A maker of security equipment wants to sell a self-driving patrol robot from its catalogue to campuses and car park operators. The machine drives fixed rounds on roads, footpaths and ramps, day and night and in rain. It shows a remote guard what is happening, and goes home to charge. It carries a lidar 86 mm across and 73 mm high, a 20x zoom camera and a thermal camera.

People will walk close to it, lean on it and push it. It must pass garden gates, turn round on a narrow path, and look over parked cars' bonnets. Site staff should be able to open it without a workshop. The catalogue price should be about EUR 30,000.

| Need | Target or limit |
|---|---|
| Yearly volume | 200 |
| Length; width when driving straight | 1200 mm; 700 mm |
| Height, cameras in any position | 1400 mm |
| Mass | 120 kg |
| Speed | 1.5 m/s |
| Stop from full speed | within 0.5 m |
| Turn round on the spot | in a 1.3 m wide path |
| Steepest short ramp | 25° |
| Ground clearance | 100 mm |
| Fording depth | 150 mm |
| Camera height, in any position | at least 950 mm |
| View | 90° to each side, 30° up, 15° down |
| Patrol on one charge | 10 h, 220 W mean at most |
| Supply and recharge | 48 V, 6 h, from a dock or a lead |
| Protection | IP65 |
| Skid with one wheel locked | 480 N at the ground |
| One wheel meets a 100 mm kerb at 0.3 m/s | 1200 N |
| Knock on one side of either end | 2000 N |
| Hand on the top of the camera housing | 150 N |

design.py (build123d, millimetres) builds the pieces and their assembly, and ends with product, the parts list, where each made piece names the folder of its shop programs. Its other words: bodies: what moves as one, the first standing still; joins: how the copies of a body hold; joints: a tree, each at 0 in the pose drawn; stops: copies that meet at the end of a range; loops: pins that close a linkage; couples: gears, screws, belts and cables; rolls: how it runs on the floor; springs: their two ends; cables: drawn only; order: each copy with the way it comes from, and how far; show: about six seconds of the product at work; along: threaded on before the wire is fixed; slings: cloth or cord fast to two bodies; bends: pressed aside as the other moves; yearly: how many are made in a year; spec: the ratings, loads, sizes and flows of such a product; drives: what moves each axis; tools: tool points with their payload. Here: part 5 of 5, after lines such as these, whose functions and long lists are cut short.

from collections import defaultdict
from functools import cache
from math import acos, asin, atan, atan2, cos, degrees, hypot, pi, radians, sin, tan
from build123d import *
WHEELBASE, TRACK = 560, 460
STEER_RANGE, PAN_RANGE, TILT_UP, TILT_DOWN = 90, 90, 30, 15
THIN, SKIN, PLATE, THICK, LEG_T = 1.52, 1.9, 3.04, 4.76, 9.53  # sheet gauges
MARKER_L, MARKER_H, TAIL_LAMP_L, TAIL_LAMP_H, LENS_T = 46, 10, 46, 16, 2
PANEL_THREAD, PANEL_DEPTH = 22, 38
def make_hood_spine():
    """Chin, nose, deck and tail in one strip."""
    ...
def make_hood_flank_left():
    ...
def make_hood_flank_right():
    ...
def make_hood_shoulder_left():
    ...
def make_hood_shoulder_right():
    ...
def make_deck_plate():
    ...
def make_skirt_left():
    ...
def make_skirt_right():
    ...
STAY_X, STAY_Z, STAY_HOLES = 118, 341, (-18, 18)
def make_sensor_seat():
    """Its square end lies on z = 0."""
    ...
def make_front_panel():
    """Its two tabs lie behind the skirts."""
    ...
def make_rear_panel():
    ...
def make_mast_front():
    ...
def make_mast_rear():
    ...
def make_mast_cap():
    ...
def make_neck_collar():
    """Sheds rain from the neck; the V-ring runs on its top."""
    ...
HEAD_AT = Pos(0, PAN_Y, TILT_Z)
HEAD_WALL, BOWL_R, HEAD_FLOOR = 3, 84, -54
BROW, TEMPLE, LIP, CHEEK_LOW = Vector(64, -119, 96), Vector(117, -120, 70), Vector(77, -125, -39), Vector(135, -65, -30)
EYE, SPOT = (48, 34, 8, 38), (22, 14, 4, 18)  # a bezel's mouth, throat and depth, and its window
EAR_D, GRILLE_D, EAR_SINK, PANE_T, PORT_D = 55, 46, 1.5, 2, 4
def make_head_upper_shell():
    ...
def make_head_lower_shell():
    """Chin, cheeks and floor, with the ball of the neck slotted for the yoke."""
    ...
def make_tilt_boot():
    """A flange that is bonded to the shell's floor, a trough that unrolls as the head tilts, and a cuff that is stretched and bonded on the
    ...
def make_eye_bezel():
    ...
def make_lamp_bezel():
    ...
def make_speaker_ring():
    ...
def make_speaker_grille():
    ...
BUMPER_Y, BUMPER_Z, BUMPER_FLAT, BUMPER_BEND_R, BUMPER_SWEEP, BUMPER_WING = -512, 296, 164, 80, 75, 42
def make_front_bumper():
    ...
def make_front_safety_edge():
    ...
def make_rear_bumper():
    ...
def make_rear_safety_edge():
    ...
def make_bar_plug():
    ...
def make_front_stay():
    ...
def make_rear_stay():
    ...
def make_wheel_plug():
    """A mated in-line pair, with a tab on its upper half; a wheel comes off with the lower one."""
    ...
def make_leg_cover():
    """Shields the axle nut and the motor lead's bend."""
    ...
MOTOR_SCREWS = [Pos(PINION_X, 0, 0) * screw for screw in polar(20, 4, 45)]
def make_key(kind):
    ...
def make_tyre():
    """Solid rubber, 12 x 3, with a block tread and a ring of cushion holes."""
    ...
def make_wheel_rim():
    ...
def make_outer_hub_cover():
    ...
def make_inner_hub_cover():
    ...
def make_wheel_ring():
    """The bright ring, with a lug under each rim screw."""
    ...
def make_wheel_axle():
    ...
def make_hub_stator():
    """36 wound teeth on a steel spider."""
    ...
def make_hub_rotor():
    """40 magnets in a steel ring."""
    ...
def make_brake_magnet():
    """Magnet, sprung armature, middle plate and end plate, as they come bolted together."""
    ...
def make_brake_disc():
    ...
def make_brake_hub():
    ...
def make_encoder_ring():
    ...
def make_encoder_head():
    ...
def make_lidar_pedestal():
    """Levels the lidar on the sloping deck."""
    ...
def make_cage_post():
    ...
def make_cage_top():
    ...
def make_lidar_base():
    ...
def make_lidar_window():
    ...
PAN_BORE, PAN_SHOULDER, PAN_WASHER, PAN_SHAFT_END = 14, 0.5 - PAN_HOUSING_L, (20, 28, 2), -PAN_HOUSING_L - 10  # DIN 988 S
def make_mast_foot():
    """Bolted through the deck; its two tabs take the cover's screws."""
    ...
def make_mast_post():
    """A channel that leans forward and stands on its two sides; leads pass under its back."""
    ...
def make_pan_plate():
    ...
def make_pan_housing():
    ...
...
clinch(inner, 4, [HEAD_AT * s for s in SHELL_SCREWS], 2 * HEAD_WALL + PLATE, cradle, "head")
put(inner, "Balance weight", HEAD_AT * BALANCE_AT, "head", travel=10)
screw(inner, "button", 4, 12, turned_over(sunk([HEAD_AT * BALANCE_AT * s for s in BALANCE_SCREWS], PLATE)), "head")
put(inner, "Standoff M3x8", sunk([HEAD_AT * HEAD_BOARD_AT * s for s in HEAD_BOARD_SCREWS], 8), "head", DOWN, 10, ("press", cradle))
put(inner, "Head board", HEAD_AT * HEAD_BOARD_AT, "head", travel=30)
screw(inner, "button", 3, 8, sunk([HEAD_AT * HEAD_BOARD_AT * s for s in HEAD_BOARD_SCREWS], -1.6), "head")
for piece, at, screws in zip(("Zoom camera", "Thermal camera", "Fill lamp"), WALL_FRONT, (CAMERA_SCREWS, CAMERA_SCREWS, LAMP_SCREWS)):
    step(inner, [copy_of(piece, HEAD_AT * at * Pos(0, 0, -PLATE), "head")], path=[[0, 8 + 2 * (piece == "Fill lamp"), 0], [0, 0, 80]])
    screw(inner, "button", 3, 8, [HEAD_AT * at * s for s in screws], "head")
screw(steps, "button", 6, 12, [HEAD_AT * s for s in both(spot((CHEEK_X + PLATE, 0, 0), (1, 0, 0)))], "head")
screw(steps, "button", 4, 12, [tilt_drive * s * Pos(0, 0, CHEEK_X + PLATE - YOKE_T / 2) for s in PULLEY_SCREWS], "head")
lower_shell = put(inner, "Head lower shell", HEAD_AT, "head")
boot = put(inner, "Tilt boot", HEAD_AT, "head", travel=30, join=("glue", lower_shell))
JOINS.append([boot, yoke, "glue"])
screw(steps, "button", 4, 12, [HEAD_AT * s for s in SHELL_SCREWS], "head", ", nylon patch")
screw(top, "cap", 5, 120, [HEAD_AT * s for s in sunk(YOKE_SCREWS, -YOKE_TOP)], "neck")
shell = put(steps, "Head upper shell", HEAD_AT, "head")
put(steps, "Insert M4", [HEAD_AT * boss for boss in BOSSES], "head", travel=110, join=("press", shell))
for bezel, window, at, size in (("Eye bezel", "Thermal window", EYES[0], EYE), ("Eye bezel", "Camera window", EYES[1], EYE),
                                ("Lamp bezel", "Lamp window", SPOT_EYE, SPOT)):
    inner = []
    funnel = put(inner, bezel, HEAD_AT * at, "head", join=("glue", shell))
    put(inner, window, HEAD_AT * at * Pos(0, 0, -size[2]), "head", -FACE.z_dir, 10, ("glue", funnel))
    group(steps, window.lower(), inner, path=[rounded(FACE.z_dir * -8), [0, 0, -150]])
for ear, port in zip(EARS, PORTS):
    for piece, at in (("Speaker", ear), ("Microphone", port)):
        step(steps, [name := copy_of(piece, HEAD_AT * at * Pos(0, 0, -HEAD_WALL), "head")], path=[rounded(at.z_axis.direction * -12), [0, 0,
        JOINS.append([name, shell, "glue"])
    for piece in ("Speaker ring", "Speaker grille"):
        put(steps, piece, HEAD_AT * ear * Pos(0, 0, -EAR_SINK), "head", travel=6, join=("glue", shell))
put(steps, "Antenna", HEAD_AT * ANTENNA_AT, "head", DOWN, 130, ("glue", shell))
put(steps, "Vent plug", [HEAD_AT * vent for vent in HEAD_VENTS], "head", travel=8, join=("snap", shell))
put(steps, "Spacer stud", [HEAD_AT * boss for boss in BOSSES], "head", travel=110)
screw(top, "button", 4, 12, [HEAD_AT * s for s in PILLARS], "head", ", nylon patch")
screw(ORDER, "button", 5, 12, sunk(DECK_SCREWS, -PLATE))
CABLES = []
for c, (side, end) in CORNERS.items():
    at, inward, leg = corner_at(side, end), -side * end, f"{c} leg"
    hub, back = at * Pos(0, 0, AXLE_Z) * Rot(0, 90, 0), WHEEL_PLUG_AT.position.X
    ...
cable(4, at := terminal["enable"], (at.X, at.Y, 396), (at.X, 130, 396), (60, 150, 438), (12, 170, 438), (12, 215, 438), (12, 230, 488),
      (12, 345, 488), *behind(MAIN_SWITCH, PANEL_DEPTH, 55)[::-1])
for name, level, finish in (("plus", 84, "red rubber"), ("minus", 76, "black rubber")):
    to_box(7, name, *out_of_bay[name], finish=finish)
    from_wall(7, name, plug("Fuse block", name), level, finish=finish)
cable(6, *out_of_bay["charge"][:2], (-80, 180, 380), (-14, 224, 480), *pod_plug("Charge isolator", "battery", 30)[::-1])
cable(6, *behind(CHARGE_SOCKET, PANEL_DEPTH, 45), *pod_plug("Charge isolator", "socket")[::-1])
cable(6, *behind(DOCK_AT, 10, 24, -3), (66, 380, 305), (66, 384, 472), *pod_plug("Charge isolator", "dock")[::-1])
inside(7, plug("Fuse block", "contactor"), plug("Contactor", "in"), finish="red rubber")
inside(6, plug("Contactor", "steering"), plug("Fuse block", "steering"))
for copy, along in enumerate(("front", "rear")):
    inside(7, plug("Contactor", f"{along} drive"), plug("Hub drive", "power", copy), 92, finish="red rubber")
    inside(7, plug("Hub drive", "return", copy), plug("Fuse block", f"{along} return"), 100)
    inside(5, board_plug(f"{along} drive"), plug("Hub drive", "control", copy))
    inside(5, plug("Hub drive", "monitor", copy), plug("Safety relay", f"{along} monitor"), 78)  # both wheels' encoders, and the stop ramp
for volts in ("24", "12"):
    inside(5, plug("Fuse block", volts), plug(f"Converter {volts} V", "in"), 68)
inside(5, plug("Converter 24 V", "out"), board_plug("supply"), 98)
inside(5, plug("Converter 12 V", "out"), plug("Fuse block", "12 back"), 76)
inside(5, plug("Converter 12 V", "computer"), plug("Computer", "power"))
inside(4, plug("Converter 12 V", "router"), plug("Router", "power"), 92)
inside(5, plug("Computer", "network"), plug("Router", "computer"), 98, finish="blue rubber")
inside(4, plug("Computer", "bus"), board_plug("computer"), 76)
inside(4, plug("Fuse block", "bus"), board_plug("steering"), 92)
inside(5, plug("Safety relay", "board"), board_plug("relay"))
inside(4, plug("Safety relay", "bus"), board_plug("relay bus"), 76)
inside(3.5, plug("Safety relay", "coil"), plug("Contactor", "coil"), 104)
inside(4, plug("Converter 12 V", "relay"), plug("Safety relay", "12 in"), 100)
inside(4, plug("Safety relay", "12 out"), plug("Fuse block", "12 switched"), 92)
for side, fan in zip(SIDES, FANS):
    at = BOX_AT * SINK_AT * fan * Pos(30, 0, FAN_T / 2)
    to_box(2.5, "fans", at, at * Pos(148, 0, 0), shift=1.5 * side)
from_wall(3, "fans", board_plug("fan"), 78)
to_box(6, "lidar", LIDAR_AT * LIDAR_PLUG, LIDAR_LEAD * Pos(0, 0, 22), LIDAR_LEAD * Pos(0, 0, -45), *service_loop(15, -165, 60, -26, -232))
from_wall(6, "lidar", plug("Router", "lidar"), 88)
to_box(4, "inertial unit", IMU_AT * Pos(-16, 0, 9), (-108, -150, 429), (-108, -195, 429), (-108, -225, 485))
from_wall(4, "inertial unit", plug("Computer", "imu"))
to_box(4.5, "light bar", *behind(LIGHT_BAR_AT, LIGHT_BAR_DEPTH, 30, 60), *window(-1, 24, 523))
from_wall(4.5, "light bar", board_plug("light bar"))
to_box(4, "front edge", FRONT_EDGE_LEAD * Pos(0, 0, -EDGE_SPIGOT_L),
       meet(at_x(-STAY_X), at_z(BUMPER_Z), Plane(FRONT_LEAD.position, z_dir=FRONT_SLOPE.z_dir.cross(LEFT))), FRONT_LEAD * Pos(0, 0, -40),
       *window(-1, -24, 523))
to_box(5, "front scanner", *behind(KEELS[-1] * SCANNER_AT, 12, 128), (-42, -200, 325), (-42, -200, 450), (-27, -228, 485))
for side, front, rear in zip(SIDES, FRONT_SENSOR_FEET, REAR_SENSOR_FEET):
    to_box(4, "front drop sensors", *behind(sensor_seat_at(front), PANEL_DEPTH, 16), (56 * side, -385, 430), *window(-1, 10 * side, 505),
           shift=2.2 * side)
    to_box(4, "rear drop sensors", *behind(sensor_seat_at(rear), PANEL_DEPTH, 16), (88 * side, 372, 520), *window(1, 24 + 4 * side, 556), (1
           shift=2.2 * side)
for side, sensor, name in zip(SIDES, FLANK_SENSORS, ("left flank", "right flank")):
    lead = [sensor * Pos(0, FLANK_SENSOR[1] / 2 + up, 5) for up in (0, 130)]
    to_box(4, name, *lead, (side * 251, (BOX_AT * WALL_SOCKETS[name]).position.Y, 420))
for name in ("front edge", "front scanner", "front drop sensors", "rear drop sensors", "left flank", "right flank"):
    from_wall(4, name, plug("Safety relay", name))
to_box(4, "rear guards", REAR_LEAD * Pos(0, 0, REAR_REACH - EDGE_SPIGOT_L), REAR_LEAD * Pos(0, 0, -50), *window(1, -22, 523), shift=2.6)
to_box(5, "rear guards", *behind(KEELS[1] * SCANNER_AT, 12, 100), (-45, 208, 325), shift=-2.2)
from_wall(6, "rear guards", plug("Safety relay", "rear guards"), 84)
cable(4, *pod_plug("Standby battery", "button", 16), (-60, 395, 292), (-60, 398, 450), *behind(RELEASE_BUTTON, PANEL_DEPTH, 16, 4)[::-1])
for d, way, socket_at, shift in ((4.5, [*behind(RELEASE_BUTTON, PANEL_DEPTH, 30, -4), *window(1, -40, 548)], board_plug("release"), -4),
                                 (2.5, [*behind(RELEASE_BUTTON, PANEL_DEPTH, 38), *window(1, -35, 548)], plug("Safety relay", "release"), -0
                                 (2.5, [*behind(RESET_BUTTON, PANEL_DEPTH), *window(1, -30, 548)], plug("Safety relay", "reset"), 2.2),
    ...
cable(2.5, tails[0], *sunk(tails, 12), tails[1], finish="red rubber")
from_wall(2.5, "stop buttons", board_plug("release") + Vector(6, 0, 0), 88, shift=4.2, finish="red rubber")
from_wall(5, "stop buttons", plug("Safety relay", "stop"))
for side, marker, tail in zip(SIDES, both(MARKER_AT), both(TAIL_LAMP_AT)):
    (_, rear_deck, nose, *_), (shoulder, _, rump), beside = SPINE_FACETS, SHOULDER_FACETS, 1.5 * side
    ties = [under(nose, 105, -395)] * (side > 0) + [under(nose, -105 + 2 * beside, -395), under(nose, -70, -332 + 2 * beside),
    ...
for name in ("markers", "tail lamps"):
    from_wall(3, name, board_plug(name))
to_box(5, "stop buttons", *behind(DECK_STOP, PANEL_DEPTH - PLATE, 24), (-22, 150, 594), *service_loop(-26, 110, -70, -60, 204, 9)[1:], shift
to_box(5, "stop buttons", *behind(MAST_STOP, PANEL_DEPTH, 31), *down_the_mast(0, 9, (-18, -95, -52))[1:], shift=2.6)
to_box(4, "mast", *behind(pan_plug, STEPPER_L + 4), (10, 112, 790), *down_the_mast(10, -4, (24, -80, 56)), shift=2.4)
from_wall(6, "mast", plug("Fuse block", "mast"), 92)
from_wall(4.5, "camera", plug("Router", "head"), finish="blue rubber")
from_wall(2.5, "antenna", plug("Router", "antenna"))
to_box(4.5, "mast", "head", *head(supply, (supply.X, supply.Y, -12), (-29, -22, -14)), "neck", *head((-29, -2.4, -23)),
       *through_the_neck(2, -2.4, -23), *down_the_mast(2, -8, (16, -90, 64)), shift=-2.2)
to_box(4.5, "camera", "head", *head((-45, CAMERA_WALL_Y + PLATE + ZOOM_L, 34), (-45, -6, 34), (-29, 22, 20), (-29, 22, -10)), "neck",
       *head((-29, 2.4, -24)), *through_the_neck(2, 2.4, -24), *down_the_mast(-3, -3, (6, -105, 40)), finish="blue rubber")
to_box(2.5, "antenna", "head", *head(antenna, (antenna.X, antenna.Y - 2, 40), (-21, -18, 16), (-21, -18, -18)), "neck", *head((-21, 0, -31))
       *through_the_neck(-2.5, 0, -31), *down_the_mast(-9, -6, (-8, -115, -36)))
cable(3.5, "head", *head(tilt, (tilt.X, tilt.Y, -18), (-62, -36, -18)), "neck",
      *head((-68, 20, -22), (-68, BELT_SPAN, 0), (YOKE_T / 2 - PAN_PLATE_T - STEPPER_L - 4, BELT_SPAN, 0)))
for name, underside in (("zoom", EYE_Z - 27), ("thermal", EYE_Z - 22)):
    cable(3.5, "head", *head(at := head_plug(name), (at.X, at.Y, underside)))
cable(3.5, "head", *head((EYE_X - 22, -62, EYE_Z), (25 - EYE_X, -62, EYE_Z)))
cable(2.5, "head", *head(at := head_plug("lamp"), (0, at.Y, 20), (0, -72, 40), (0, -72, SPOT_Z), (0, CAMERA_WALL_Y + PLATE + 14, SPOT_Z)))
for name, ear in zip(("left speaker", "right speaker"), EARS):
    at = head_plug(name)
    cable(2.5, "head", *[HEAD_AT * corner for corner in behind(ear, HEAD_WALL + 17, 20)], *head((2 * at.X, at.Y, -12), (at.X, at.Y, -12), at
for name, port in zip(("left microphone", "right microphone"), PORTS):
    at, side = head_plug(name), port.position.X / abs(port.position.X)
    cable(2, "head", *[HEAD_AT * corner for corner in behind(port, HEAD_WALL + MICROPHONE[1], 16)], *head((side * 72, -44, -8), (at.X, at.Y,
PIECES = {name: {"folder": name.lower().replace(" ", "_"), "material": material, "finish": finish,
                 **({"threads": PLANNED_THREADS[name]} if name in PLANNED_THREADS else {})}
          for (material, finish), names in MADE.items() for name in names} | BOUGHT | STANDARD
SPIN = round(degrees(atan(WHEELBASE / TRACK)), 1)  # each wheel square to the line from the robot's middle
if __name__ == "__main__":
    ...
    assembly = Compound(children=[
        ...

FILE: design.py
        *[place * make_unit("Hub drive") for place in PLACES["Hub drive"]],  # Hub drive
        PLACES["Computer"][0] * make_unit("Computer"),  # Computer-1
        PLACES["Contactor"][0] * make_unit("Contactor"),  # Contactor-1
        PLACES["Fuse block"][0] * make_unit("Fuse block"),  # Fuse block-1
        PLACES["Converter 24 V"][0] * make_unit("Converter 24 V"),  # Converter 24 V-1
        PLACES["Converter 12 V"][0] * make_unit("Converter 12 V"),  # Converter 12 V-1
        PLACES["Safety relay"][0] * make_unit("Safety relay"),  # Safety relay-1
        PLACES["Router"][0] * make_unit("Router"),  # Router-1
        *[place * make_screw("button", 4, 10) for place in PLACES["Button screw M4x10, thread lock, sealing head"]],  # Button screw M4x10, thread lock, sealing head
        PLACES["Heat sink"][0] * make_heat_sink(),  # Heat sink-1
        *[place * make_screw("button", 4, 16) for place in PLACES["Button screw M4x16, thread lock, sealing head"]],  # Button screw M4x16, thread lock, sealing head
        *[place * make_fan() for place in PLACES["Fan"]],  # Fan
        *[place * make_screw("cap", 4, 35) for place in PLACES["Cap screw M4x35, thread lock"]],  # Cap screw M4x35, thread lock
        *[place * make_wall_socket() for place in PLACES["Wall socket"]],  # Wall socket
        PLACES["Box vent"][0] * make_box_vent(),  # Box vent-1
        *[place * make_nut(16, 20, 5) for place in PLACES["Socket nut"]],  # Socket nut
        PLACES["Control board"][0] * make_control_board(),  # Control board-1
        *[place * make_screw("button", 3, 8) for place in PLACES["Button screw M3x8, thread lock"]],  # Button screw M3x8, thread lock
        *[place * make_screw("button", 6, 8) for place in PLACES["Button screw M6x8, thread lock, sealing head"]],  # Button screw M6x8, thread lock, sealing head
        PLACES["Light bar lens"][0] * make_light_bar_lens(),  # Light bar lens-1
        PLACES["Light bar"][0] * make_light_bar(),  # Light bar-1
        *[place * make_screw("button", 4, 25) for place in PLACES["Button screw M4x25, thread lock"]],  # Button screw M4x25, thread lock
        PLACES["Front panel"][0] * make_front_panel(),  # Front panel-1
        *[place * make_sensor_seat() for place in PLACES["Sensor seat"]],  # Sensor seat
        *[place * make_grommet(SKIN) for place in PLACES["Panel grommet"]],  # Panel grommet
        *[place * make_drop_sensor() for place in PLACES["Drop sensor"]],  # Drop sensor
        *[place * make_nut(PANEL_THREAD, 25, 3) for place in PLACES["Panel nut"]],  # Panel nut
        PLACES["Rear panel"][0] * make_rear_panel(),  # Rear panel-1
        PLACES["Dock block"][0] * make_dock_block(),  # Dock block-1
        *[place * make_dock_contact() for place in PLACES["Dock contact"]],  # Dock contact
        PLACES["Main switch"][0] * make_main_switch(),  # Main switch-1
        PLACES["Charge socket"][0] * make_charge_socket(),  # Charge socket-1
        PLACES["Reset button"][0] * make_push_button(),  # Reset button-1
        PLACES["Release button"][0] * make_release_button(),  # Release button-1
        PLACES["Rear bumper"][0] * make_rear_bumper(),  # Rear bumper-1
        *[place * make_rear_stay() for place in PLACES["Rear stay"]],  # Rear stay
        PLACES["Rear safety edge"][0] * make_rear_safety_edge(),  # Rear safety edge-1
        *[place * make_bar_plug() for place in PLACES["Bar plug"]],  # Bar plug
        *[place * make_screw("button", 6, 16) for place in PLACES["Button screw M6x16, thread lock"]],  # Button screw M6x16, thread lock
        PLACES["Skirt left"][0] * make_skirt_left(),  # Skirt left-1
        PLACES["Skirt right"][0] * make_skirt_right(),  # Skirt right-1
        *[place * make_screw("button", 5, 8) for place in PLACES["Button screw M5x8, thread lock"]],  # Button screw M5x8, thread lock
        PLACES["Front bumper"][0] * make_front_bumper(),  # Front bumper-1
        *[place * make_front_stay() for place in PLACES["Front stay"]],  # Front stay
        PLACES["Front safety edge"][0] * make_front_safety_edge(),  # Front safety edge-1
        *[place * make_screw("button", 8, 25) for place in PLACES["Button screw M8x25, thread lock"]],  # Button screw M8x25, thread lock
        *[place * make_wheel_axle() for place in PLACES["Wheel axle"]],  # Wheel axle
        *[place * make_axle_bung() for place in PLACES["Axle bung"]],  # Axle bung
        *[place * make_inner_hub_cover() for place in PLACES["Inner hub cover"]],  # Inner hub cover
        *[place * make_bearing_ring("6005", outer=False) for place in PLACES["Bearing 6005 inner ring"]],  # Bearing 6005 inner ring
        *[place * make_bearing_ring("6005", outer=True) for place in PLACES["Bearing 6005 outer ring"]],  # Bearing 6005 outer ring
        *[place * make_encoder_ring() for place in PLACES["Encoder ring"]],  # Encoder ring
        *[place * make_key("axle") for place in PLACES["Axle key"]],  # Axle key
        *[place * make_hub_stator() for place in PLACES["Hub stator"]],  # Hub stator
        *[place * make_encoder_head() for place in PLACES["Encoder head"]],  # Encoder head
        *[place * make_brake_magnet() for place in PLACES["Brake magnet"]],  # Brake magnet
        *[place * make_brake_disc() for place in PLACES["Brake disc"]],  # Brake disc
        *[place * make_screw("cap", 4, 12) for place in PLACES["Cap screw M4x12, thread lock"]],  # Cap screw M4x12, thread lock
        *[place * make_lock_nut("KM5") for place in PLACES["Stator nut"]],  # Stator nut
        *[place * make_wheel_rim() for place in PLACES["Wheel rim"]],  # Wheel rim
        *[place * make_hub_rotor() for place in PLACES["Hub rotor"]],  # Hub rotor
        *[place * make_tyre() for place in PLACES["Tyre"]],  # Tyre
        *[place * make_screw("button", 5, 16) for place in PLACES["Button screw M5x16, thread lock"]],  # Button screw M5x16, thread lock
        *[place * make_outer_hub_cover() for place in PLACES["Outer hub cover"]],  # Outer hub cover
        *[place * make_bearing_ring("6004", outer=False) for place in PLACES["Bearing 6004 inner ring"]],  # Bearing 6004 inner ring
        *[place * make_bearing_ring("6004", outer=True) for place in PLACES["Bearing 6004 outer ring"]],  # Bearing 6004 outer ring
        *[place * make_brake_hub() for place in PLACES["Brake hub"]],  # Brake hub
        *[place * make_screw("sunk", 5, 20) for place in PLACES["Countersunk screw M5x20, thread lock"]],  # Countersunk screw M5x20, thread lock
        *[place * make_wheel_ring() for place in PLACES["Wheel ring"]],  # Wheel ring
        *[place * make_screw("button", 5, 20) for place in PLACES["Button screw M5x20, thread lock"]],  # Button screw M5x20, thread lock
        *[place * make_nut(20, 30, 10) for place in PLACES["Axle nut, thread lock"]],  # Axle nut, thread lock
        *[place * make_wheel_plug() for place in PLACES["Wheel plug"]],  # Wheel plug
        *[place * make_leg_cover() for place in PLACES["Leg cover"]],  # Leg cover
        *[place * make_lead_plug() for place in PLACES["Lead plug"]],  # Lead plug
        PLACES["Box lid"][0] * make_box_lid(),  # Box lid-1
        PLACES["Lid gasket"][0] * make_lid_gasket(),  # Lid gasket-1
        *[place * make_screw("button", 4, 8) for place in PLACES["Button screw M4x8, thread lock"]],  # Button screw M4x8, thread lock
        PLACES["Hood spine"][0] * make_hood_spine(),  # Hood spine-1
        PLACES["Hood shoulder left"][0] * make_hood_shoulder_left(),  # Hood shoulder left-1
        PLACES["Hood flank left"][0] * make_hood_flank_left(),  # Hood flank left-1
        PLACES["Hood shoulder right"][0] * make_hood_shoulder_right(),  # Hood shoulder right-1
        PLACES["Hood flank right"][0] * make_hood_flank_right(),  # Hood flank right-1
        *[place * make_lamp(MARKER_L, MARKER_H) for place in PLACES["Marker lamp"]],  # Marker lamp
        *[place * make_lamp(TAIL_LAMP_L, TAIL_LAMP_H) for place in PLACES["Tail lamp"]],  # Tail lamp
        *[place * make_hole_plug(SKIN) for place in PLACES["Hole plug"]],  # Hole plug
        PLACES["Deck plate"][0] * make_deck_plate(),  # Deck plate-1
        PLACES["Deck grommet"][0] * make_grommet(PLATE, 5.8),  # Deck grommet-1
        PLACES["Lidar pedestal"][0] * make_lidar_pedestal(),  # Lidar pedestal-1
        PLACES["Lidar"][0] * make_lidar_base(),  # Lidar-1
        PLACES["Lidar window"][0] * make_lidar_window(),  # Lidar window-1
        *[place * make_cage_post() for place in PLACES["Cage post"]],  # Cage post
        PLACES["Cage top"][0] * make_cage_top(),  # Cage top-1
        *[place * make_screw("sunk", 4, 12) for place in PLACES["Countersunk screw M4x12, thread lock"]],  # Countersunk screw M4x12, thread lock
        *[place * make_stop_button() for place in PLACES["Stop button"]],  # Stop button
        PLACES["Mast foot"][0] * make_mast_foot(),  # Mast foot-1
        PLACES["Mast post"][0] * make_mast_post(),  # Mast post-1
        PLACES["Pan plate"][0] * make_pan_plate(),  # Pan plate-1
        *[place * make_dowel(6, 12) for place in PLACES["Dowel 6x12"]],  # Dowel 6x12
        PLACES["Pan housing"][0] * make_pan_housing(),  # Pan housing-1
        *[place * make_bearing_ring("6805", outer=False) for place in PLACES["Bearing 6805 inner ring"]],  # Bearing 6805 inner ring
        *[place * make_bearing_ring("6805", outer=True) for place in PLACES["Bearing 6805 outer ring"]],  # Bearing 6805 outer ring
        PLACES["Pan spacer"][0] * make_pan_spacer(),  # Pan spacer-1
        *[place * make_screw("button", 4, 12) for place in PLACES["Button screw M4x12, thread lock"]],  # Button screw M4x12, thread lock
        PLACES["Pan shaft"][0] * make_pan_shaft(),  # Pan shaft-1
        *[place * make_large_pulley() for place in PLACES["Large pulley"]],  # Large pulley
        *[place * make_screw("cap", 4, 20) for place in PLACES["Cap screw M4x20, thread lock"]],  # Cap screw M4x20, thread lock
        PLACES["Support washer"][0] * make_sleeve(*PAN_WASHER[:2], 0, PAN_WASHER[2]),  # Support washer-1
        *[place * make_stepper() for place in PLACES["Stepper"]],  # Stepper
        *[place * make_stepper_shaft() for place in PLACES["Stepper shaft"]],  # Stepper shaft
        *[place * make_screw("button", 3, 10) for place in PLACES["Button screw M3x10, thread lock"]],  # Button screw M3x10, thread lock
        *[place * make_small_pulley() for place in PLACES["Small pulley"]],  # Small pulley
        *[place * make_screw("set", 3, 4) for place in PLACES["Set screw M3x4, thread lock"]],  # Set screw M3x4, thread lock
        *[place * make_timing_belt() for place in PLACES["Timing belt"]],  # Timing belt
        *[place * make_screw("cap", 6, 16) for place in PLACES["Cap screw M6x16, thread lock"]],  # Cap screw M6x16, thread lock
        PLACES["Mast front"][0] * make_mast_front(),  # Mast front-1
        PLACES["Mast rear"][0] * make_mast_rear(),  # Mast rear-1
        PLACES["Mast cap"][0] * make_mast_cap(),  # Mast cap-1
        PLACES["Neck collar"][0] * make_neck_collar(),  # Neck collar-1
        PLACES["Neck seal"][0] * make_neck_seal(),  # Neck seal-1
        PLACES["Tilt yoke"][0] * make_tilt_yoke(),  # Tilt yoke-1
        *[place * make_bearing_ring("6901", outer=False) for place in PLACES["Bearing 6901 inner ring"]],  # Bearing 6901 inner ring
        *[place * make_bearing_ring("6901", outer=True) for place in PLACES["Bearing 6901 outer ring"]],  # Bearing 6901 outer ring
        PLACES["Tilt bearing spacer"][0] * make_tilt_bearing_spacer(),  # Tilt bearing spacer-1
        PLACES["Tilt shaft"][0] * make_tilt_shaft(),  # Tilt shaft-1
        PLACES["Tilt spacer"][0] * make_tilt_spacer(),  # Tilt spacer-1
        PLACES["Camera cradle"][0] * make_camera_cradle(),  # Camera cradle-1
        PLACES["Balance weight"][0] * make_balance_weight(),  # Balance weight-1
        PLACES["Head board"][0] * make_head_board(),  # Head board-1
        PLACES["Zoom camera"][0] * make_zoom_camera(),  # Zoom camera-1
        PLACES["Thermal camera"][0] * make_thermal_camera(),  # Thermal camera-1
        PLACES["Fill lamp"][0] * make_fill_lamp(),  # Fill lamp-1
        PLACES["Head lower shell"][0] * make_head_lower_shell(),  # Head lower shell-1
        PLACES["Tilt boot"][0] * make_tilt_boot(),  # Tilt boot-1
        *[place * make_screw("cap", 5, 120) for place in PLACES["Cap screw M5x120, thread lock"]],  # Cap screw M5x120, thread lock
        PLACES["Head upper shell"][0] * make_head_upper_shell(),  # Head upper shell-1
        *[place * make_sleeve(4, 5, -6, 0) for place in PLACES["Insert M4"]],  # Insert M4
        *[place * make_eye_bezel() for place in PLACES["Eye bezel"]],  # Eye bezel
        PLACES["Thermal window"][0] * make_disc(EYE[3], PANE_T),  # Thermal window-1
        PLACES["Camera window"][0] * make_disc(EYE[3], PANE_T),  # Camera window-1
        PLACES["Lamp bezel"][0] * make_lamp_bezel(),  # Lamp bezel-1
        PLACES["Lamp window"][0] * make_disc(SPOT[3], PANE_T),  # Lamp window-1
        *[place * make_speaker() for place in PLACES["Speaker"]],  # Speaker
        *[place * make_disc(*MICROPHONE) for place in PLACES["Microphone"]],  # Microphone
        *[place * make_speaker_ring() for place in PLACES["Speaker ring"]],  # Speaker ring
        *[place * make_speaker_grille() for place in PLACES["Speaker grille"]],  # Speaker grille
        PLACES["Antenna"][0] * make_antenna(),  # Antenna-1
        *[place * make_hole_plug(HEAD_WALL) for place in PLACES["Vent plug"]],  # Vent plug
        *[place * make_spacer_stud() for place in PLACES["Spacer stud"]],  # Spacer stud
        *[place * make_screw("button", 5, 12) for place in PLACES["Button screw M5x12, thread lock"]],  # Button screw M5x12, thread lock
    ])

product = {
    "name": "Outdoor security patrol robot, four-wheel drive and steer",
    "yearly": 200,
    "pieces": PIECES,
    "bodies": dict(BODIES),
    "joins": JOINS,
    "joints": JOINTS,
    "stops": STOPS,
    "loops": LOOPS,
    "couples": COUPLES,
    "springs": SPRINGS,
    "bends": BENDS,
    "slings": [[boot, "head", "neck"]],
    "drives": DRIVES,
    "rolls": {"along": [0, -1, 0], "wheels": TYRES},
    "tools": [{"on": "Zoom camera-1", "at": rounded((HEAD_AT * WALL_FRONT[0]).position), "payload_kg": 0}],

    # Supply: the 48 V 48 Ah battery feeds the fuse block (60 A; its branch fuses reset themselves); the main switch turns its output on.
    #   Dock and socket charge it at 15 and 10 A, each through its own diode and fuse in the isolator, so neither is live while the other charges.
    # 48 V drives, 50 A peak, behind the contactor and back to the fuse block: two dual hub drives, each with two hub motors; on the 25 degree ramp the lower
    #   wheels carry four fifths of the weight and need 34 N m, or 21 A, of the 45 that the motors give at 28 A for half a minute.
    # 48 V steering, 4 x 3 A, also behind the contactor: four gear motors with their own drivers and encoders, on power and CAN leads
    #   from the fuse block.
    # 24 V, 5.9 A of 10 while the brakes pull in and 2.7 A after: the control board, which switches four brakes (1 A each for 0.3 s, then
    #   pulsed down to 6 W), light bar, lamps and fans, charges the standby battery, and feeds the safety relay with its sensors.
    # 12 V, 9.5 A peak of 15: computer (inertial unit and the dock's receiver on its USB), router (lidar on a power and Ethernet lead), and
    #   through the fuse block, with CAN, the head board with cameras, lamp and speakers. Pan and tilt motors draw through the safety relay.
    # Mean on patrol at 1 m/s: 24 V loads 63 W, 12 V loads 66, converters 14, wheels 53, steering 8; 204 W, or 10.2 hours on 90% of the pack.
    # CAN runs from the computer to the control board, and from there to both hub drives, the fuse block and, by its bus lead, the safety relay.
    # The relay reads speed and direction from all four wheel encoders, by a monitor lead from each hub drive; steering angles, slope and the
    #   computer's requests to mute come over CAN. The same two leads carry its outputs to the drives' stop ramps, one for each direction.
    # Stop circuit: either stop button opens the relay. The drives ramp down at 4 m/s2, and at standstill, after 0.5 s at most, it drops the
    #   contactor, the brakes' supply and the pan and tilt motors; computer and cameras stay on, and only the reset button closes it again.
    # Guards: a scanner on each end with a field to 0.6 m past the bumper, a sensor on each flank, four drop sensors and two edges. From
    #   1.5 m/s the robot needs 0.43 m, with 0.1 s to react. A tripped guard ramps it down and bars only its own direction, so it backs off.
    # Speeds that the relay allows, or else it opens: 1.5 m/s within 15 degrees of the robot's length; 0.5 on slopes over 5 degrees; 0.3 sideways,
    #   turning on the spot, and at a step of 40 to 100; 0.05 where a field is muted, as for docking, which the edges' 8 mm can stop.
    # Release: while its key is held over, its two NC contacts open the relay, which cuts the drives, and the standby battery lifts all four
    #   brakes, even with the main battery flat or switched off; 30 N then roll the robot. Either stop button breaks that feed too.
    # The top's eleven leads end in seven plugs on the box, and lie in service loops on its lid: the top is hoisted 340, and they are undone
    #   from the side. None passes a bulkhead, and their plugs pass the deck carrier's openings.
    # Other leads are tied to the frame every 150. A lead that passes a bore or a grommet is threaded before its contacts go into the plug
    "cables": CABLES,
    "order": ORDER,
    "show": [
        {"move": {"roll": 500}, "light": True, "seconds": 1.4},
        {"move": {"pan": PAN_RANGE, "tilt": -TILT_DOWN}, "seconds": 0.9},
        {"move": {"pan": -PAN_RANGE, "tilt": 10}, "seconds": 1.3},
        {"move": {"pan": 0, "tilt": TILT_UP, **{f"{c} steer": side * end * SPIN for c, (side, end) in CORNERS.items()}}, "seconds": 1.2},
        {"move": {"tilt": 0, **{f"{c} steer": 0 for c in CORNERS}}, "seconds": 0.8},
        {"move": {"roll": 0}, "seconds": 1.2},
    ],
    "spec": {
        "size": [600, 1050, 1160], "grams": 120000, "volts": 48, "watts": 220, "run_hours": 10, "use": "vehicle, outdoor",
        "ip": 65,
        "loads": [{"on": "Tyre-1", "newtons": 480, "way": [0, 1, 0], "at": [TRACK / 2, -WHEELBASE / 2, 0]},  # a locked wheel
                  {"on": "Tyre-1", "newtons": 1200, "way": [0, 1, 0], "at": [TRACK / 2, -WHEELBASE / 2 - 143, 100]},  # a 100 step at 0.3 m/s
                  {"on": "Front bumper-1", "newtons": 2000, "way": [0, 1, 0], "at": [STAY_X, BUMPER_Y, BUMPER_Z]},  # a knock on one side
                  {"on": "Head upper shell-1", "newtons": 150, "way": [0, 0, -1],
                   "at": rounded((HEAD_AT * Pos(0, BROW.Y, BROW.Z)).position)}],  # a hand
    },
}
